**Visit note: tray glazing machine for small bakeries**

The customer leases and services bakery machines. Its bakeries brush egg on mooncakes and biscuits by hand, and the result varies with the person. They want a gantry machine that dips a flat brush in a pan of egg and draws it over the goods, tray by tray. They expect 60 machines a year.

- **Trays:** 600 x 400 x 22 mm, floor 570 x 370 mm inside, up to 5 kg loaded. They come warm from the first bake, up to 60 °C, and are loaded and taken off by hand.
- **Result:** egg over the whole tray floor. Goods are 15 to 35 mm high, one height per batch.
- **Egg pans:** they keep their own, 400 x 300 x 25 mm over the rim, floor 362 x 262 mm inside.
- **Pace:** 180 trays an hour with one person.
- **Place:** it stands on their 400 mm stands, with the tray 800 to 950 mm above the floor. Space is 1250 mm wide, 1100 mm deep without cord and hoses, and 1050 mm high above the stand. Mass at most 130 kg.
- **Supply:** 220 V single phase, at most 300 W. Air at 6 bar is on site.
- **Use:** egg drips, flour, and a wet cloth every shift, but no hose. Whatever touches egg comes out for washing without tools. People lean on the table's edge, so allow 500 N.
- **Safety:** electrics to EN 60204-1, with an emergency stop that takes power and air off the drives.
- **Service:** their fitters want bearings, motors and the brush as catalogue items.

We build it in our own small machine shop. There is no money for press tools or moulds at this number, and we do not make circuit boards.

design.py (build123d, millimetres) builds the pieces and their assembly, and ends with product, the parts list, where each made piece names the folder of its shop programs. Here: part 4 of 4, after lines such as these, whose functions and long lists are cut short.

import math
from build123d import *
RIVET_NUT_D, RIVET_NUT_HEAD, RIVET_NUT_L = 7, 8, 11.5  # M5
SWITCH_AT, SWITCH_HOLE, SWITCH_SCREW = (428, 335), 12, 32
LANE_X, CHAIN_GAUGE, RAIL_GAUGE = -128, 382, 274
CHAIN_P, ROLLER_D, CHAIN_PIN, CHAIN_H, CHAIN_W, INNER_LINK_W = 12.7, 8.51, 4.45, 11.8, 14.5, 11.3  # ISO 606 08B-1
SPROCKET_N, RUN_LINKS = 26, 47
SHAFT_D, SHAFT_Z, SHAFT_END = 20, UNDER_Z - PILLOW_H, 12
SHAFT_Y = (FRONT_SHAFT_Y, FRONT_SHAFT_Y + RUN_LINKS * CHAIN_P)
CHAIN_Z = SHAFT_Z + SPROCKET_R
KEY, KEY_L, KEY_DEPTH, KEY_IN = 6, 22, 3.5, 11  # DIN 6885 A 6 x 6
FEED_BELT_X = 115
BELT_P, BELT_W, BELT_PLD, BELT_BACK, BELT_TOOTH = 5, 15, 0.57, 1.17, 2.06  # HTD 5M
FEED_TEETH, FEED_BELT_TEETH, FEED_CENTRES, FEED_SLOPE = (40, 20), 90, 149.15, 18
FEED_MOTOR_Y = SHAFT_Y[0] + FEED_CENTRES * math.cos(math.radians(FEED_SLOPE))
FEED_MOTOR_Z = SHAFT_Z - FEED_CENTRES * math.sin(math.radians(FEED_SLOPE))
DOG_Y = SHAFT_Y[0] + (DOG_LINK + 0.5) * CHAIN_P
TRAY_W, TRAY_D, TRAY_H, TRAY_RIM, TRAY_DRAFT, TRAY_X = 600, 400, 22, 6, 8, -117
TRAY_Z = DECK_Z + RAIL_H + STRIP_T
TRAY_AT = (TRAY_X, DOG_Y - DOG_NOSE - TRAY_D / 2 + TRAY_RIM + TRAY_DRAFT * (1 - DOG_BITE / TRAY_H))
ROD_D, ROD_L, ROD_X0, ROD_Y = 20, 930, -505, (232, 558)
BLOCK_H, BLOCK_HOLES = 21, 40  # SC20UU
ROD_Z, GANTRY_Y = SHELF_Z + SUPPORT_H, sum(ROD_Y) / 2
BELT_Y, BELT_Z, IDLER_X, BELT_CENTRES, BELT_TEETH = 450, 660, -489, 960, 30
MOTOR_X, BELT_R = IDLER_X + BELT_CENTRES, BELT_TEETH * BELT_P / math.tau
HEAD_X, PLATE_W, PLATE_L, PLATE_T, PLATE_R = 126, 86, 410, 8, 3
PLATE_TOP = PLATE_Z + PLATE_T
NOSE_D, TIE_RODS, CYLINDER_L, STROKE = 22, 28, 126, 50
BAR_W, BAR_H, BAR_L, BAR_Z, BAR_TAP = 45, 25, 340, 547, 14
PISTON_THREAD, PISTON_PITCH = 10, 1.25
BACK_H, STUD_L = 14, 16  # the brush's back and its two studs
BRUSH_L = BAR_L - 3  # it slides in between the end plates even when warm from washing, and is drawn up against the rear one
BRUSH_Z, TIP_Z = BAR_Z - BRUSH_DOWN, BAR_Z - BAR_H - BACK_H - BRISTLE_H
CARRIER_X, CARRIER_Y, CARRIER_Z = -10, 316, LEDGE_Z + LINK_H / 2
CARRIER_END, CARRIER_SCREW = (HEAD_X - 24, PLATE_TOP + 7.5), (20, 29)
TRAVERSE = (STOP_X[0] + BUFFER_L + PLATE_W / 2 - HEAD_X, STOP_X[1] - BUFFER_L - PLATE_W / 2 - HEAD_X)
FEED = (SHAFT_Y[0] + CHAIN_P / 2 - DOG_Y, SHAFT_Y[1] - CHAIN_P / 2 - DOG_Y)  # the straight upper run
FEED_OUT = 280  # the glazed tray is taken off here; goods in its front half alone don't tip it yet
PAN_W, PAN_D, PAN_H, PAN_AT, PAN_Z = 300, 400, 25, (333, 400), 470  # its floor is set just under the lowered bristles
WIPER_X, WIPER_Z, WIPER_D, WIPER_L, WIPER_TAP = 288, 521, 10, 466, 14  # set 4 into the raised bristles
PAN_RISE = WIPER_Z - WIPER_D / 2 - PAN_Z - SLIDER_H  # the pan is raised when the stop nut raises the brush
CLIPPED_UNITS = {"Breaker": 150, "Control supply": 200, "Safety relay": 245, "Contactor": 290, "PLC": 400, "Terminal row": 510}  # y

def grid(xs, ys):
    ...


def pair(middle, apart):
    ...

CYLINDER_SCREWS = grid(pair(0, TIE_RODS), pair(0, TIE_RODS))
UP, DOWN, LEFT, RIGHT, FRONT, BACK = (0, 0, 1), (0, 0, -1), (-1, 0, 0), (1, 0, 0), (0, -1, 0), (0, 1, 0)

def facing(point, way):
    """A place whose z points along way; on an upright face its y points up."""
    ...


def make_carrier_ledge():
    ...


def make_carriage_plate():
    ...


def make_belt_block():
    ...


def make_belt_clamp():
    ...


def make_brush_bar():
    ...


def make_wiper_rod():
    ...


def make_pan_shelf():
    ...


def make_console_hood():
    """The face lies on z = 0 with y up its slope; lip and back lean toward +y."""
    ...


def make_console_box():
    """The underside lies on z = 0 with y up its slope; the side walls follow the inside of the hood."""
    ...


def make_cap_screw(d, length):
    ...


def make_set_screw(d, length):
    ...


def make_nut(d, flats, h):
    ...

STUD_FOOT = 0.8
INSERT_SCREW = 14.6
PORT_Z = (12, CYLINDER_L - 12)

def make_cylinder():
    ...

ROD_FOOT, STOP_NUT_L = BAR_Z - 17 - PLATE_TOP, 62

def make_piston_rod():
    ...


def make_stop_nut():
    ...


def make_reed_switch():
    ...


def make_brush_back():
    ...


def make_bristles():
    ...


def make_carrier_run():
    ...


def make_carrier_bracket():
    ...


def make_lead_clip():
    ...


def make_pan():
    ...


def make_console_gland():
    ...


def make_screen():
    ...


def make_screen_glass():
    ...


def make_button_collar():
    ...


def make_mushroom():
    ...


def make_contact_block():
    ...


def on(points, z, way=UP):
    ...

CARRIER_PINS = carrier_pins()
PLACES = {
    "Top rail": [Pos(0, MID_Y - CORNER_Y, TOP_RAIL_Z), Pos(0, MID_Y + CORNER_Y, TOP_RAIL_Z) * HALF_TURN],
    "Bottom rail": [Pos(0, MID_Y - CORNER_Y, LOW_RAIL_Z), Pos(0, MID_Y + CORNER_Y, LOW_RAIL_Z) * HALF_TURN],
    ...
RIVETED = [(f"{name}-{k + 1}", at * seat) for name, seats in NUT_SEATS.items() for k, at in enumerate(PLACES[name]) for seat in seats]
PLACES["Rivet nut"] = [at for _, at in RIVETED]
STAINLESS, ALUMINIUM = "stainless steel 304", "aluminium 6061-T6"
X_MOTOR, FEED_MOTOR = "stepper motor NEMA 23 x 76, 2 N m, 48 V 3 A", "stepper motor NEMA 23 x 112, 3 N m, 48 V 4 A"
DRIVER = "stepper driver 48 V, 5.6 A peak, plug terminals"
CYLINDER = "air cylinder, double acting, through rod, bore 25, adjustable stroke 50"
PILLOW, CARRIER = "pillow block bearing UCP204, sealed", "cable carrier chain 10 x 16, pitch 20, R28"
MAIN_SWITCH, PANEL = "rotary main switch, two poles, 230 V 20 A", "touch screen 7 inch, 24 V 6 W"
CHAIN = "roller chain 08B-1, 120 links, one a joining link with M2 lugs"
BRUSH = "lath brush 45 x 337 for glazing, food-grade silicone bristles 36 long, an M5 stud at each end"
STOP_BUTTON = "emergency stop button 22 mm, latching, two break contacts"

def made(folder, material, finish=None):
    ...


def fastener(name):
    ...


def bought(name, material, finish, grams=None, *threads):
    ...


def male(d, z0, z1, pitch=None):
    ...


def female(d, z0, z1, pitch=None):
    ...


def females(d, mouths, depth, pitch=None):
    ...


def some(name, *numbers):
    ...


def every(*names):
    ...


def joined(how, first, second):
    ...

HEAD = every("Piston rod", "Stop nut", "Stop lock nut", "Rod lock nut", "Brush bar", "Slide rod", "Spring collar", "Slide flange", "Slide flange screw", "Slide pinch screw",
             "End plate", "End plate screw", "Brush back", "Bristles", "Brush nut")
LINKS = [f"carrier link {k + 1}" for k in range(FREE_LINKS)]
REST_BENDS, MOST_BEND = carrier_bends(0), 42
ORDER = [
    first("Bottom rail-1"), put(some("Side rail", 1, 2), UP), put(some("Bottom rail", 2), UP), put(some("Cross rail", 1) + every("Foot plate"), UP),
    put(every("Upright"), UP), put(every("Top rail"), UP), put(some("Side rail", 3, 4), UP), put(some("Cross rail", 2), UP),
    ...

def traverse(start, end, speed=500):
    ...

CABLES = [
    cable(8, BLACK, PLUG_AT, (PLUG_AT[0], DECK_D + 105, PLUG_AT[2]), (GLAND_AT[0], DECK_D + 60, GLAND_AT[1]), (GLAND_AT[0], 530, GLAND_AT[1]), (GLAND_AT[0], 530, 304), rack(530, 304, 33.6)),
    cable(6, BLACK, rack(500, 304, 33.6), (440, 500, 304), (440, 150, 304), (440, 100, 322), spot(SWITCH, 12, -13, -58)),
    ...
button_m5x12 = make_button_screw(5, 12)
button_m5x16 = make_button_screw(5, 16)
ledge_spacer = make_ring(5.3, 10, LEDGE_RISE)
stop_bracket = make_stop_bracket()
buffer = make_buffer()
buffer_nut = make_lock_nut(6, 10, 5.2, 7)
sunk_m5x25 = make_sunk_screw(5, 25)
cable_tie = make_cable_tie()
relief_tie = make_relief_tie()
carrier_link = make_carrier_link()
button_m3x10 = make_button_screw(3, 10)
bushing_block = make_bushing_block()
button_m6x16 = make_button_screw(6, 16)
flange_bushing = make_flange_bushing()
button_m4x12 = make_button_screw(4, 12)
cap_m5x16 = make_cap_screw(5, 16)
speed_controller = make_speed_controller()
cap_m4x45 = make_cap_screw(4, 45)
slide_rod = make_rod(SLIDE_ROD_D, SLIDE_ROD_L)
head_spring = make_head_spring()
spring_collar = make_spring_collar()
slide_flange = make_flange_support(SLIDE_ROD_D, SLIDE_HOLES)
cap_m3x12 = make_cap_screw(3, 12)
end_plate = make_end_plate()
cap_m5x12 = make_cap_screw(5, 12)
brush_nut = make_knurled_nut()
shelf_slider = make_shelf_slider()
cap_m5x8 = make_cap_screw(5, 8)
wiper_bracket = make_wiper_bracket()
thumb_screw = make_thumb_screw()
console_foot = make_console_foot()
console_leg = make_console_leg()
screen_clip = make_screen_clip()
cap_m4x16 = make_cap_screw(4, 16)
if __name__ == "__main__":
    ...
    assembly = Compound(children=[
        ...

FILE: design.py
        *[at * stop_bracket for at in PLACES["Stop bracket"]],  # Stop bracket
        *[at * button_m5x12 for at in PLACES["Bracket screw"]],  # Bracket screw
        *[at * buffer for at in PLACES["Buffer"]],  # Buffer
        *[at * buffer_nut for at in PLACES["Buffer nut"]],  # Buffer nut
        PLACES["Carrier ledge"][0] * make_carrier_ledge(),  # Carrier ledge-1
        *[at * sunk_m5x25 for at in PLACES["Ledge screw"]],  # Ledge screw
        *[at * ledge_spacer for at in PLACES["Ledge spacer"]],  # Ledge spacer
        PLACES["Lead clip"][0] * make_lead_clip(),  # Lead clip-1
        PLACES["Lead clip screw"][0] * make_cap_screw(3, 16),  # Lead clip screw-1
        PLACES["Carrier run"][0] * make_carrier_run(),  # Carrier run-1
        *[at * cable_tie for at in PLACES["Cable tie"]],  # Cable tie
        *[at * relief_tie for at in PLACES["Relief tie"]],  # Relief tie
        *[at * carrier_link for at in PLACES["Carrier link"]],  # Carrier link
        PLACES["Carrier bracket"][0] * make_carrier_bracket(),  # Carrier bracket-1
        *[at * button_m3x10 for at in PLACES["Carrier screw"]],  # Carrier screw
        PLACES["Carriage plate"][0] * make_carriage_plate(),  # Carriage plate-1
        *[at * bushing_block for at in PLACES["Bushing block"]],  # Bushing block
        *[at * button_m6x16 for at in PLACES["Block screw"]],  # Block screw
        *[at * flange_bushing for at in PLACES["Flange bushing"]],  # Flange bushing
        *[at * button_m4x12 for at in PLACES["Bushing screw"]],  # Bushing screw
        PLACES["Cylinder"][0] * make_cylinder(),  # Cylinder-1
        *[at * cap_m5x16 for at in PLACES["Cylinder screw"]],  # Cylinder screw
        *[at * speed_controller for at in PLACES["Speed controller"]],  # Speed controller
        PLACES["Reed switch"][0] * make_reed_switch(),  # Reed switch-1
        PLACES["Reed switch screw"][0] * make_set_screw(3, 6),  # Reed switch screw-1
        PLACES["Belt block"][0] * make_belt_block(),  # Belt block-1
        *[at * button_m5x16 for at in PLACES["Belt block screw"]],  # Belt block screw
        PLACES["Belt clamp"][0] * make_belt_clamp(),  # Belt clamp-1
        *[at * cap_m4x45 for at in PLACES["Clamp screw"]],  # Clamp screw
        PLACES["Piston rod"][0] * make_piston_rod(),  # Piston rod-1
        PLACES["Stop nut"][0] * make_stop_nut(),  # Stop nut-1
        PLACES["Stop lock nut"][0] * make_nut(8, 13, 6.8),  # Stop lock nut-1
        PLACES["Rod lock nut"][0] * make_nut(10, 16, 5),  # Rod lock nut-1
        PLACES["Brush bar"][0] * make_brush_bar(),  # Brush bar-1
        *[at * slide_rod for at in PLACES["Slide rod"]],  # Slide rod
        *[at * head_spring for at in PLACES["Head spring"]],  # Head spring
        *[at * spring_collar for at in PLACES["Spring collar"]],  # Spring collar
        *[at * slide_flange for at in PLACES["Slide flange"]],  # Slide flange
        *[at * cap_m5x16 for at in PLACES["Slide flange screw"]],  # Slide flange screw
        *[at * cap_m3x12 for at in PLACES["Slide pinch screw"]],  # Slide pinch screw
        *[at * end_plate for at in PLACES["End plate"]],  # End plate
        *[at * cap_m5x12 for at in PLACES["End plate screw"]],  # End plate screw
        PLACES["Brush back"][0] * make_brush_back(),  # Brush back-1
        PLACES["Bristles"][0] * make_bristles(),  # Bristles-1
        *[at * brush_nut for at in PLACES["Brush nut"]],  # Brush nut
        PLACES["Egg pan"][0] * make_pan(),  # Egg pan-1
        PLACES["Pan shelf"][0] * make_pan_shelf(),  # Pan shelf-1
        *[at * shelf_slider for at in PLACES["Shelf slider"]],  # Shelf slider
        *[at * button_m5x12 for at in PLACES["Slider screw"]],  # Slider screw
        *[at * cap_m5x8 for at in PLACES["Pan guide screw"]],  # Pan guide screw
        *[at * wiper_bracket for at in PLACES["Wiper bracket"]],  # Wiper bracket
        *[at * button_m5x12 for at in PLACES["Wiper bracket screw"]],  # Wiper bracket screw
        PLACES["Wiper rod"][0] * make_wiper_rod(),  # Wiper rod-1
        *[at * thumb_screw for at in PLACES["Thumb screw"]],  # Thumb screw
        *[at * console_foot for at in PLACES["Console foot"]],  # Console foot
        *[at * button_m5x12 for at in PLACES["Console screw"]],  # Console screw
        *[at * console_leg for at in PLACES["Console leg"]],  # Console leg
        PLACES["Console box"][0] * make_console_box(),  # Console box-1
        PLACES["Console gland"][0] * make_console_gland(),  # Console gland-1
        PLACES["Console gland nut"][0] * make_nut(20, 24, 5),  # Console gland nut-1
        PLACES["Console hood"][0] * make_console_hood(),  # Console hood-1
        *[at * button_m5x12 for at in PLACES["Hood screw"]],  # Hood screw
        PLACES["Touch screen"][0] * make_screen(),  # Touch screen-1
        PLACES["Screen glass"][0] * make_screen_glass(),  # Screen glass-1
        *[at * screen_clip for at in PLACES["Screen clip"]],  # Screen clip
        *[at * cap_m4x16 for at in PLACES["Clip screw"]],  # Clip screw
        PLACES["Stop button"][0] * make_button_collar(),  # Stop button-1
        PLACES["Mushroom"][0] * make_mushroom(),  # Mushroom-1
        PLACES["Contact block"][0] * make_contact_block(),  # Contact block-1
    ])

    product = {
        "name": "Egg-glazing gantry for baking trays",
        "yearly": 60,
        "pieces": {
            "Top rail": made("top_rail", STAINLESS),
            "Bottom rail": made("bottom_rail", STAINLESS),
            "Side rail": made("side_rail", STAINLESS),
            "Upright": made("upright", STAINLESS),
            "Cross rail": made("cross_rail", STAINLESS),
            "Foot plate": made("foot_plate", STAINLESS),
            "Rivet nut": bought("blind rivet nut M5, small countersunk head, knurled", STAINLESS, "stainless steel", None, female(5, -4.5, -RIVET_NUT_L)),
            "Foot": bought("levelling foot 90 mm, M16 x 100, stainless cup on rubber", STAINLESS, "stainless steel", 330, male(16, 35, 100)),
            "Foot nut": fastener("ISO4035 M16"),
            "Floor panel": made("floor_panel", "aluminium 5052-H32", "aluminium"),
            "Floor screw": fastener("ISO7380 M5x12"),
            "Drip tray": bought("baking tray 800 x 600 x 20", "aluminium 3003-H14", "aluminium"),
            "Front panel": made("front_panel", STAINLESS),
            "Rear panel": made("rear_panel", STAINLESS),
            "Side panel": made("side_panel", STAINLESS),
            "Panel screw": fastener("ISO7380 M5x12"),
            "Rating plate": made("rating_plate", "aluminium 5052-H32", "black paint"),
            "Main switch": bought(MAIN_SWITCH, "PA6", "black plastic", 150, *females(4, on(grid([0], pair(0, 2 * SWITCH_SCREW)), 0), 13)),
            "Switch plate": bought(MAIN_SWITCH, "PC", "#66704e plastic"),
            "Switch knob": bought(MAIN_SWITCH, "PA6", "black plastic"),
            "Switch screw": fastener("ISO7380 M4x16"),
            "Mains gland": {"bought": "GLAND M16", "finish": "black plastic"},

            "Gland nut": bought("gland lock nut M16 x 1.5", "PA6", "black plastic", None, female(16, 0, 5, 1.5)),
            "Mains plug": bought("moulded mains plug CEE 7/7, 250 V 16 A", "PVC", "black plastic"),
            "Air inlet": bought("bulkhead push-in fitting for 8 mm tube, M14 x 1", "brass C360", "nickel", None, male(14, 0, -20, 1)),
            "Inlet nut": bought("bulkhead nut M14 x 1", "brass C360", "nickel", None, female(14, 0, 4, 1)),
            "Deck": made("deck", ALUMINIUM),
            "Deck screw": fastener("ISO10642 M5x20"),
            "Deck grommet": bought("sealing grommet for eight leads, IP65, with a raised collar, for a 40 mm hole", "rubber EPDM", "black rubber"),
            "Electrical plate": made("electrical_plate", "aluminium 5052-H32", "aluminium"),
            "Plate screw": fastener("ISO7380 M5x16"),
            "Plate grommet": bought("cable grommet for a 22 mm hole", "rubber EPDM", "black rubber"),
            "Mounting rail": bought("mounting rail EN 60715 35 x 7.5", "galvanised steel DX51D", "zinc steel"),
            "Duct": bought("slotted wiring duct 25 x 40", "PVC", "grey plastic"),
            "Breaker": bought("two-pole residual-current circuit breaker C6, 30 mA, 230 V, rail clip", "PA6 V0", "white plastic", 200),
            "Control supply": bought("power supply 230 V to 24 V 60 W, rail clip", "PC V0", "blue plastic", 290),
            "Safety relay": bought("safety relay 24 V 2 W with reset input, rail clip", "PA6 V0", "yellow plastic", 190),
            "Contactor": bought("contactor 9 A, coil 24 V 3 W, rail clip", "PA6 V0", "grey plastic", 220),
            "PLC": bought("PLC 24 V 6 W, 14 inputs, 10 transistor outputs, two pulse trains, rail clip", "PC V0", "dark grey plastic", 550),
            "Terminal row": bought("terminal blocks 12 x 2.5 mm2, rail clip", "PA6 V0", "grey plastic", 110),
            "Mains filter": bought("mains filter 230 V 6 A", "steel DC01", "nickel", 130),
            "Motor supply": bought("power supply 230 V to 48 V 200 W", "aluminium 5052-H32", "aluminium", 520),
            "X driver": bought(DRIVER, "aluminium 6063-T6", "black paint", 280),
            "Feed driver": bought(DRIVER, "aluminium 6063-T6", "black paint", 280),
            "Valve": bought("5/2 double solenoid valve G1/8, detented, 24 V 3 W", ALUMINIUM, "aluminium", 190),
            "Dump valve": bought("3/2 soft-start and dump solenoid valve G1/4, normally closed, with silencer, 24 V 2 W", "aluminium A380", "light grey paint", 300),
            "Regulator": bought("filter regulator G1/4 with lockable exhausting shut-off, gauge, drain cock and bracket, 10 bar", "aluminium A380", "light grey paint", 420),
            "Regulator screw": fastener("ISO7380 M4x10"),
            "Regulator nut": fastener("ISO10511 M4"),
            "Pressure switch": bought("air pressure switch 1 to 10 bar, 24 V", "PBT-GF30", "dark grey plastic", 45),
            "Earth stud": bought("weld stud ISO 13918 PT M4 x 8", STAINLESS, "stainless steel", None, male(4, STUD_FOOT, 8)),
            "Earth shim": bought("shim ring DIN 988 6 x 12 x 1", STAINLESS, "stainless steel"),
            "Earth lug": bought("ring terminal M4 for protective earth", "copper", "tin"),
            "Earth washer": bought("toothed lock washer DIN 6798 A4", STAINLESS, "stainless steel"),
            "Earth nut": fastener("ISO4032 M4"),
            "Earth screw": fastener("ISO7380 M4x10"),
            "Unit screw": fastener("ISO7380 M4x6"),
            "Valve screw": fastener("ISO4762 M4x25"),
            "Drive shaft": made("drive_shaft", STAINLESS),
            "Idle shaft": made("idle_shaft", STAINLESS),
            "Key": bought("parallel key DIN 6885 A 6 x 6 x 22", STAINLESS, "stainless steel"),
            "Sprocket": bought("sprocket 08B-1, 26 teeth, bore 20 with keyway", STAINLESS, "blackened steel", None, *females(6, [facing((0, 23, KEY_IN), BACK)], 10.2)),
            "Shaft pulley": bought("timing pulley HTD 5M, 40 teeth, no flanges, bore 20 with keyway", ALUMINIUM, "aluminium", None, *females(6, [facing((0, 23, 16), BACK)], 10.2)),
            "Hub screw": fastener("ISO4026 M6x10"),
            "Pillow block": bought(PILLOW, "cast iron", "dark green paint", 500),
            "Bearing insert": bought(PILLOW, "bearing steel 100Cr6", "steel", 140, *females(6, [facing((0, -14.5, INSERT_SCREW), FRONT)], 4.5)),
            "Insert screw": fastener("ISO4026 M6x6"),
            "Pillow washer": bought("extra large washer ISO 7094 M8", STAINLESS, "stainless steel"),
            "Pillow bolt": fastener("ISO4762 M8x25"),
            "Index collar": bought("set collar DIN 705 A20", STAINLESS, "stainless steel", None, *females(6, [facing((0, -16, 0), FRONT)], 6)),
            "Index flag": fastener("ISO4762 M6x8"),
            "Index bracket": made("index_bracket", STAINLESS),
            "Index screw": fastener("ISO7380 M5x10"),
            "Datum bracket": made("datum_bracket", STAINLESS),
            "Datum screw": fastener("ISO7380 M5x10"),
            "End sensor": bought("diffuse photoelectric sensor M12 x 1, 24 V, background suppression at 35 mm, with plug", "brass C360", "nickel", 25, male(12, 0, -42, 1)),
            "Sensor": bought("inductive sensor M12 x 1, 24 V, all metals, range 10 mm, with plug", "brass C360", "nickel", 25, male(12, 0, -42, 1)),
            "Sensor nut": bought("sensor nut M12 x 1", "brass C360", "nickel", None, female(12, 0, 4, 1)),
            "Feed motor plate": made("feed_motor_plate", ALUMINIUM),
            "Feed plate screw": fastener("ISO10642 M5x20"),
            "Feed motor": bought(FEED_MOTOR, "steel DC01", "black paint", 1250),
            "Feed rotor": bought(FEED_MOTOR, "steel C45", "steel", 360),
            "Feed pulley": bought("timing pulley HTD 5M, 20 teeth, bore 8", ALUMINIUM, "aluminium", None, *females(5, [facing((0, 13, 0), BACK)], 9)),
            "Motor screw": fastener("ISO7380 M5x20"),
            "Motor nut": fastener("ISO7040 M5"),
            "Pulley screw": fastener("ISO4026 M5x8"),
            "Feed belt": bought("timing belt HTD 450-5M-15", "rubber CR", "black rubber"),
            "Chain": bought(CHAIN, STAINLESS, "blackened steel", 1050),
            "Left chain guide": made("left_chain_guide", "HDPE", "white plastic"),
            "Right chain guide": made("right_chain_guide", "HDPE", "white plastic"),
            "Guide screw": fastener("ISO10642 M5x20"),
            "Tray rail": made("tray_rail", "aluminium 6063-T6", "aluminium"),
            "Rail plug": bought("ribbed tube plug 30 x 20", "LDPE", "black plastic"),
            "Rail sleeve": bought("spacer sleeve 8 x 4.3 x 18", ALUMINIUM, "aluminium"),
            "Wear strip": made("wear_strip", "HDPE", "#f5e010 plastic"),
            "Strip screw": fastener("ISO10642 M4x30"),
            "Chain link": bought(CHAIN, STAINLESS, "blackened steel"),
            "Pusher dog": made("pusher_dog", ALUMINIUM),
            "Dog screw": fastener("ISO7380 M4x20"),
            "Dog nut": fastener("ISO10511 M4"),
            "Tray": {**bought("baking tray 600 x 400 x 22", "aluminium 3003-H14", "aluminium"), "prop": True},
            "Side bar": made("side_bar", ALUMINIUM),
            "Side bar screw": fastener("ISO4762 M6x55"),
            "Side fence": made("side_fence", STAINLESS),
            "Fence screw": fastener("ISO7380 M5x12"),
            "Post": made("post", STAINLESS),
            "Post flange": bought("flanged shaft support SHF20", ALUMINIUM, "aluminium", None, *females(5, [facing((14, 0.6, 14), FRONT)], 10.4)),
            "Flange screw": fastener("ISO4762 M6x16"),
            "Post pinch screw": fastener("ISO4762 M5x20"),
            "Left shelf": made("left_shelf", ALUMINIUM),
            "Right shelf": made("right_shelf", ALUMINIUM),
            "Rod support": bought("shaft support SK20", ALUMINIUM, "aluminium", None, *females(5, [facing((0.75, 15, 0), LEFT)], 14.25)),
            "Support screw": fastener("ISO4762 M6x16"),
            "Rod pinch screw": fastener("ISO4762 M5x25"),
            "Guide rod": bought("linear shaft 20 g6 x 930, hardened, ground and chromed", "hardened shaft steel", "chrome"),
            "X motor plate": made("x_motor_plate", ALUMINIUM),
            "X motor": bought(X_MOTOR, "steel DC01", "black paint", 880),
            "X rotor": bought(X_MOTOR, "steel C45", "steel", 220),
            "X pulley": bought("timing pulley HTD 5M, 30 teeth, bore 8", ALUMINIUM, "aluminium", None, *females(5, [facing((0, 21, 0), BACK)], 17)),
            "X belt": bought("open timing belt HTD 5M-15, steel cords, cut to 414 teeth", "TPU", "white plastic"),
            "Idler stand": made("idler_stand", ALUMINIUM),
            "Stand screw": fastener("ISO4762 M5x20"),
            "Idler drum": made("idler_drum", ALUMINIUM),
            "Idler inner ring": {"bought": "BEARING 6202", "finish": "steel"},
            "Idler outer ring": {"bought": "BEARING 6202", "finish": "black rubber"},
            "Idler spacer": made("idler_spacer", STAINLESS),
            "Idler circlip": {**bought("circlip DIN 472 35 x 1.5", "spring steel", "blackened steel"), "flexible": True},
            "Idler axle": made("idler_axle", STAINLESS),
            "Idler washer": bought("large washer ISO 7093 M6", STAINLESS, "stainless steel"),
            "Idler screw": fastener("ISO7380 M6x12"),
            "Tension washer": fastener("ISO7089 M8"),
            "Tension screw": fastener("ISO4017 M8x25"),
            "Stop bracket": made("stop_bracket", STAINLESS),
            "Bracket screw": fastener("ISO7380 M5x12"),
            "Buffer": bought("rubber buffer 20 x 15 with M6 stud, 130 N/mm", "rubber NR", "black rubber", None, male(6, 0, -15)),
            "Buffer nut": fastener("ISO7040 M6"),
            "Carrier ledge": made("carrier_ledge", ALUMINIUM),
            "Ledge screw": fastener("ISO10642 M5x25"),
            "Ledge spacer": bought("spacer sleeve 10 x 5.3 x 10", STAINLESS, "stainless steel"),
            "Lead clip": bought("screw-down clip for a 4 mm lead", "PA6", "grey plastic"),
            "Lead clip screw": fastener("ISO4762 M3x16"),
            "Carrier run": bought(CARRIER, "PA6-GF30", "black plastic"),
            "Cable tie": bought("cable tie 4.8 mm", "PA6", "white plastic"),
            "Relief tie": bought("cable tie 2.5 mm", "PA6", "black plastic"),
            "Carrier link": bought(CARRIER, "PA6-GF30", "black plastic"),
            "Carrier bracket": bought(CARRIER, "PA6-GF30", "black plastic"),
            "Carrier screw": fastener("ISO7380 M3x10"),
            "Carriage plate": made("carriage_plate", ALUMINIUM),
            "Bushing block": bought("linear ball bushing block SC20UU", ALUMINIUM, "aluminium", 270, *females(6, [facing((x, BLOCK_H, z), BACK) for x, z in grid(pair(0, BLOCK_HOLES), pair(0, BLOCK_HOLES))], 12)),
            "Block screw": fastener("ISO7380 M6x16"),
            "Flange bushing": bought("flanged linear ball bushing LMF10UU", "bearing steel 100Cr6", "nickel", 72),
            "Bushing screw": fastener("ISO7380 M4x12"),
            "Cylinder": bought(CYLINDER, "aluminium 6063-T6", "aluminium", 300, *females(5, on(CYLINDER_SCREWS, 0, DOWN), 14), *females(9.7, [facing((20, 0, z), RIGHT) for z in PORT_Z], 8, 0.907)),
            "Cylinder screw": fastener("ISO4762 M5x16"),
            "Speed controller": bought("meter-out speed controller G1/8 for 6 mm tube", "PBT-GF30", "#33427a plastic", 16, male(9.7, 0, -6, 0.907)),
            "Reed switch": bought("reed switch 24 V with tie-rod clip and two-core cable", "PA6", "grey plastic", None, *females(3, [facing((0, -8, 6), FRONT)], 5)),
            "Reed switch screw": fastener("ISO4026 M3x6"),
            "Belt block": made("belt_block", ALUMINIUM),
            "Belt block screw": fastener("ISO7380 M5x16"),
            "Belt clamp": made("belt_clamp", ALUMINIUM),
            "Clamp screw": fastener("ISO4762 M4x45"),
            "Piston rod": bought(CYLINDER, "steel C45", "chrome", 220, male(PISTON_THREAD, ROD_FOOT, ROD_FOOT + 26, PISTON_PITCH), male(8, CYLINDER_L + 2, CYLINDER_L + 84)),
            "Stop nut": bought("stroke adjusting nut M8 of the cylinder", "free-cutting steel 11SMnPb30", "brass", None, female(8, STOP_NUT_L - 10, STOP_NUT_L)),
            "Stop lock nut": fastener("ISO4032 M8"),
            "Rod lock nut": fastener("ISO4035 M10x1.25"),
            "Brush bar": {**made("brush_bar", ALUMINIUM), "threads": [female(PISTON_THREAD, -BAR_H, 0, PISTON_PITCH)]},
            "Slide rod": bought("linear shaft 10 g6 x 180, hardened, ground and chromed", "hardened shaft steel", "chrome"),
            "Head spring": bought("compression spring, wire 1.6, mean diameter 18, free length 130, 0.6 N/mm", STAINLESS, "stainless steel", 16),
            "Spring collar": bought("split clamp collar 10 x 24 x 9 with its screw", STAINLESS, "stainless steel"),
            "Slide flange": bought("flanged shaft support SHF10", ALUMINIUM, "aluminium", None, *females(3, [facing((8, 0.6, 5), FRONT)], 6)),
            "Slide flange screw": fastener("ISO4762 M5x16"),
            "Slide pinch screw": fastener("ISO4762 M3x12"),
            "End plate": made("end_plate", STAINLESS),
            "End plate screw": fastener("ISO4762 M5x12"),
            "Brush back": bought(BRUSH, "PP", "white plastic", None, male(5, BRUSH_L / 2, BRUSH_L / 2 + STUD_L), male(5, -BRUSH_L / 2, -BRUSH_L / 2 - STUD_L)),
            "Bristles": bought(BRUSH, "silicone", "#f6e7cf plastic", 150),
            "Brush nut": fastener("DIN466 M5"),
            "Egg pan": bought("catering pan 400 x 300 x 25", STAINLESS, "polished stainless steel"),
            "Pan shelf": made("pan_shelf", ALUMINIUM),
            "Shelf slider": made("shelf_slider", ALUMINIUM),
            "Slider screw": fastener("ISO7380 M5x12"),
            "Pan guide screw": fastener("ISO4762 M5x8"),
            "Wiper bracket": made("wiper_bracket", STAINLESS),
            "Wiper bracket screw": fastener("ISO7380 M5x12"),
            "Wiper rod": made("wiper_rod", STAINLESS),
            "Thumb screw": bought("knurled thumb screw DIN 464 M6 x 12", STAINLESS, "stainless steel", None, male(6, 0, -12)),
            "Console foot": made("console_foot", STAINLESS),
            "Console screw": fastener("ISO7380 M5x12"),
            "Console leg": made("console_leg", STAINLESS),
            "Console box": made("console_box", STAINLESS),
            "Console gland": bought("cable gland M20 x 1.5 for two 5 mm leads", "PA6", "black plastic", None, male(20, 0, -8, 1.5)),
            "Console gland nut": bought("gland lock nut M20 x 1.5", "PA6", "black plastic", None, female(20, 0, 5, 1.5)),
            "Console hood": made("console_hood", STAINLESS),
            "Hood screw": fastener("ISO7380 M5x12"),
            "Touch screen": bought(PANEL, "PC-ABS", "#4a6f8a plastic", 520),
            "Screen glass": bought(PANEL, "glass", "#bcd6ea plastic"),
            "Screen clip": bought("panel clip of the touch screen, M4", "steel DC01", "zinc steel", None, *females(4, on([(0, 5)], -6), 6)),
            "Clip screw": fastener("ISO4762 M4x16"),
            "Stop button": bought(STOP_BUTTON, "zinc", "chrome", None, male(22, 0, -14, 1)),
            "Mushroom": bought(STOP_BUTTON, "PC", "#e8465e plastic"),
            "Contact block": bought(STOP_BUTTON, "PA6 V0", "black plastic", None, female(22, 0, -15, 1)),
        },
        "bodies": {
            "frame": ["Deck-1"],
            "carriage": every("Carriage plate", "Bushing block", "Block screw", "Flange bushing", "Bushing screw", "Cylinder", "Cylinder screw", "Speed controller",
                              "Reed switch", "Reed switch screw", "Belt block", "Belt block screw", "Belt clamp", "Clamp screw", "Carrier bracket", "Carrier screw", "Head spring")
            + some("Relief tie", 2),
            "head": HEAD,
            "pan shelf": every("Pan shelf", "Shelf slider", "Slider screw", "Pan guide screw", "Egg pan") + some("Thumb screw", 3, 4),
            "x rotor": every("X rotor", "X pulley") + some("Pulley screw", 1),
            "idler": every("Idler drum", "Idler outer ring", "Idler circlip"),
            "pusher": every("Pusher dog", "Chain link", "Dog screw", "Dog nut"),
            "tray": every("Tray"),
            "drive shaft": every("Drive shaft", "Shaft pulley", "Index collar", "Index flag") + some("Key", 1, 2, 5) + some("Hub screw", 1, 2, 5)
            + some("Sprocket", 1, 2) + some("Bearing insert", 1, 2) + some("Insert screw", 1, 2),
            "idle shaft": every("Idle shaft") + [copy for name in ("Key", "Hub screw", "Sprocket", "Bearing insert", "Insert screw") for copy in some(name, 3, 4)],
            "feed rotor": every("Feed rotor", "Feed pulley") + some("Pulley screw", 2),
            **{body: [link] for body, link in zip(LINKS, every("Carrier link"))},
        },
        "joins": [
            # Set screws, and the socket screws of the carriage and the head, go in with thread locker, which is not listed
            # TIG welds of the frame and the console's stand
            *joined("weld", some("Bottom rail", 1, 1, 2, 2) + some("Top rail", 1, 1, 2, 2), some("Side rail", 1, 2, 1, 2, 3, 4, 3, 4)),
            *joined("weld", every("Upright", "Upright"), some("Bottom rail", 1, 2, 2, 1) + some("Top rail", 1, 2, 2, 1)),
            *joined("weld", every("Upright", "Upright"), some("Side rail", 2, 2, 1, 1, 4, 4, 3, 3)),
            *joined("weld", some("Cross rail", 1, 1, 2, 2), every("Bottom rail", "Top rail")),
            *joined("weld", every("Foot plate", "Foot plate"), some("Bottom rail", 1, 2, 2, 1) + some("Side rail", 2, 2, 1, 1)),
            *joined("weld", every("Console leg", "Console leg"), every("Console foot") + some("Console box", 1, 1)),
            *joined("weld", ["Upright-2", "Front panel-1", "Rear panel-1", "Side panel-1", "Side panel-2"], every("Earth stud")),  # stud welds
            *joined("crimp", every("Rivet nut"), [tube for tube, _ in RIVETED]),  # each is set by upsetting it behind the wall
            ["Rating plate-1", "Front panel-1", "glue"],
            *joined("snap", every(*CLIPPED_UNITS), ["Mounting rail-1"] * len(CLIPPED_UNITS)),
            *joined("press", every("Rail plug"), some("Tray rail", 1, 1, 2, 2)),
            *joined("press", every("Idler outer ring"), some("Idler drum", 1, 1)),
            *joined("clamp", every("Post flange", "Rod support", "Slide flange"), every("Post", "Post") + every("Guide rod", "Guide rod", "Slide rod")),
            *joined("tie", every("Cable tie", "Cable tie"), some("Carrier run", 1, 1) + some("Carrier ledge", 1, 1)),
            *joined("tie", every("Relief tie"), every("Carrier run", "Carrier bracket")),
            ["Egg pan-1", "Pan shelf-1", "rests"], ["Drip tray-1", "Floor panel-1", "rests"],
            *joined("rests", every("Head spring"), every("Flange bushing")),
            *joined("clamp", every("Spring collar"), every("Slide rod")),
        ],
        "joints": [
            # Over the tray the carriage also runs with the brush down; the PLC raises it for the fence, the pan and every feed move
            {"name": "traverse", "type": "slide", "on": "frame", "moves": "carriage", "at": (HEAD_X, ROD_Y[0], ROD_Z), "axis": RIGHT, "range": TRAVERSE, "after": {"lift": STROKE}},
            {"name": "lift", "type": "slide", "on": "carriage", "moves": "head", "at": (HEAD_X, GANTRY_Y, PLATE_TOP), "axis": UP, "range": (0, STROKE)},
            {"name": "feed", "type": "slide", "on": "frame", "moves": "pusher", "at": (LANE_X, DOG_Y, CHAIN_Z), "axis": BACK, "range": FEED, "after": {"lift": STROKE}},
            # The tray lies loose on the wear strips: it is slid in against the dogs, or laid on ahead of them from the rear, and they push it out at the front
            {"name": "tray", "type": "slide", "on": "frame", "moves": "tray", "at": (*TRAY_AT, TRAY_Z), "axis": FRONT, "range": (0, TRAY_AT[1] + TRAY_D / 2), "loose": True, "after": {"lift": STROKE}},
            {"name": "pan height", "type": "slide", "on": "frame", "moves": "pan shelf", "at": (WIPER_X, PAN_AT[1], PAN_Z), "axis": UP, "range": (0, PAN_RISE),
             "holds_by": ["Thumb screw-3", "Wiper bracket-1"]},
            {"name": "x rotor", "type": "hinge", "on": "frame", "moves": "x rotor", "at": (MOTOR_X, BELT_Y, BELT_Z), "axis": BACK},
            {"name": "idler", "type": "hinge", "on": "frame", "moves": "idler", "at": (IDLER_X, BELT_Y, BELT_Z), "axis": BACK},
            {"name": "drive shaft", "type": "hinge", "on": "frame", "moves": "drive shaft", "at": (LANE_X, SHAFT_Y[0], SHAFT_Z), "axis": RIGHT},
            {"name": "idle shaft", "type": "hinge", "on": "frame", "moves": "idle shaft", "at": (LANE_X, SHAFT_Y[1], SHAFT_Z), "axis": RIGHT},
            {"name": "feed rotor", "type": "hinge", "on": "frame", "moves": "feed rotor", "at": (FEED_BELT_X, FEED_MOTOR_Y, FEED_MOTOR_Z), "axis": RIGHT},
            *[{"name": link, "type": "hinge", "on": before, "moves": link, "at": (x, CARRIER_Y, z), "axis": BACK, "range": (-rest - 0.01, MOST_BEND - rest), "limp": True}
              for before, link, (x, z), rest in zip(["frame"] + LINKS, LINKS, CARRIER_PINS, REST_BENDS)],
        ],
        "loops": [{"between": [LINKS[-1], "carriage"], "at": (CARRIER_END[0], CARRIER_Y, CARRIER_END[1]), "axis": BACK}],
        "stops": [
            {"joint": "traverse", "at": TRAVERSE[0], "between": ["Carriage plate-1", "Buffer-1"]},
            {"joint": "traverse", "at": TRAVERSE[1], "between": ["Carriage plate-1", "Buffer-2"]},
            {"joint": "lift", "at": 0, "between": ["Stop nut-1", "Cylinder-1"]},
            {"joint": "lift", "at": STROKE, "between": ["Piston rod-1", "Cylinder-1"]},
            {"joint": "pan height", "at": 0, "between": ["Thumb screw-3", "Wiper bracket-1"]},
            {"joint": "pan height", "at": PAN_RISE, "between": ["Shelf slider-1", "Wiper rod-1"]},
        ],
        "couples": [
            {"follows": "x rotor", "drive": "traverse", "ratio": -360 / (BELT_TEETH * BELT_P), "between": ["X pulley-1", "Belt block-1"], "belt": "X belt-1"},
            {"follows": "idler", "drive": "x rotor", "ratio": 1, "between": ["Idler drum-1", "X pulley-1"], "belt": "X belt-1"},
            {"follows": "drive shaft", "drive": "feed", "ratio": -360 / (SPROCKET_N * CHAIN_P), "between": ["Sprocket-1", "Chain link-1"], "belt": "Chain-1"},
            {"follows": "idle shaft", "drive": "drive shaft", "ratio": 1, "between": ["Sprocket-3", "Sprocket-1"], "belt": "Chain-1"},
            {"follows": "idle shaft", "drive": "drive shaft", "ratio": 1, "between": ["Sprocket-4", "Sprocket-2"], "belt": "Chain-2"},
            {"follows": "feed rotor", "drive": "drive shaft", "ratio": FEED_TEETH[0] / FEED_TEETH[1], "between": ["Feed pulley-1", "Shaft pulley-1"], "belt": "Feed belt-1"},
        ],
        "bends": [["Bristles-1", "Wiper rod-1"]],  # the bristles give as they pass the wiper
        "drives": [
            {"joint": "traverse", "by": ["X motor-1", "X rotor-1"], "rated": 50, "peak": 80, "speed": 500},  # 1.2 and 2 N m on a radius of 23.9
            {"joint": "lift", "by": ["Cylinder-1", "Piston rod-1"], "rated": 200, "peak": 245, "speed": 200},  # 412 mm2 at 5 and 6 bar
            {"joint": "feed", "by": ["Feed motor-1", "Feed rotor-1"], "rated": 70, "peak": 110, "speed": 200},  # 1.9 and 3 N m, doubled, on a radius of 52.7
        ],
        "tools": [{"on": "Brush bar-1", "at": (HEAD_X, GANTRY_Y, TIP_Z), "payload_kg": 1.5},
                  {"on": "Pusher dog-1", "at": (*TRAY_AT, TRAY_Z), "payload_kg": 5}],
        "cables": CABLES,
        "order": ORDER,
        "show": [  # dip, pass the wiper, brush the tray from right to left (one of its two strokes), push the tray out to the front, go back
            {"move": {"lift": STROKE}, "seconds": 0.3}, *traverse(0, 209),
            {"move": {"lift": 0}, "seconds": 0.3}, {"move": {"lift": STROKE}, "seconds": 0.3}, *traverse(209, 10),
            {"move": {"lift": 0}, "seconds": 0.3}, *traverse(10, -495, 400), {"move": {"lift": STROKE}, "seconds": 0.3},
            {"move": {"feed": -FEED_OUT, "tray": FEED_OUT}, "seconds": 1.45}, *traverse(-495, 0),
        ],
        "spec": {
            "grams": 100000,
            "size": [1130, None, None],
            "volts": 220, "watts": 300,
        },
    }
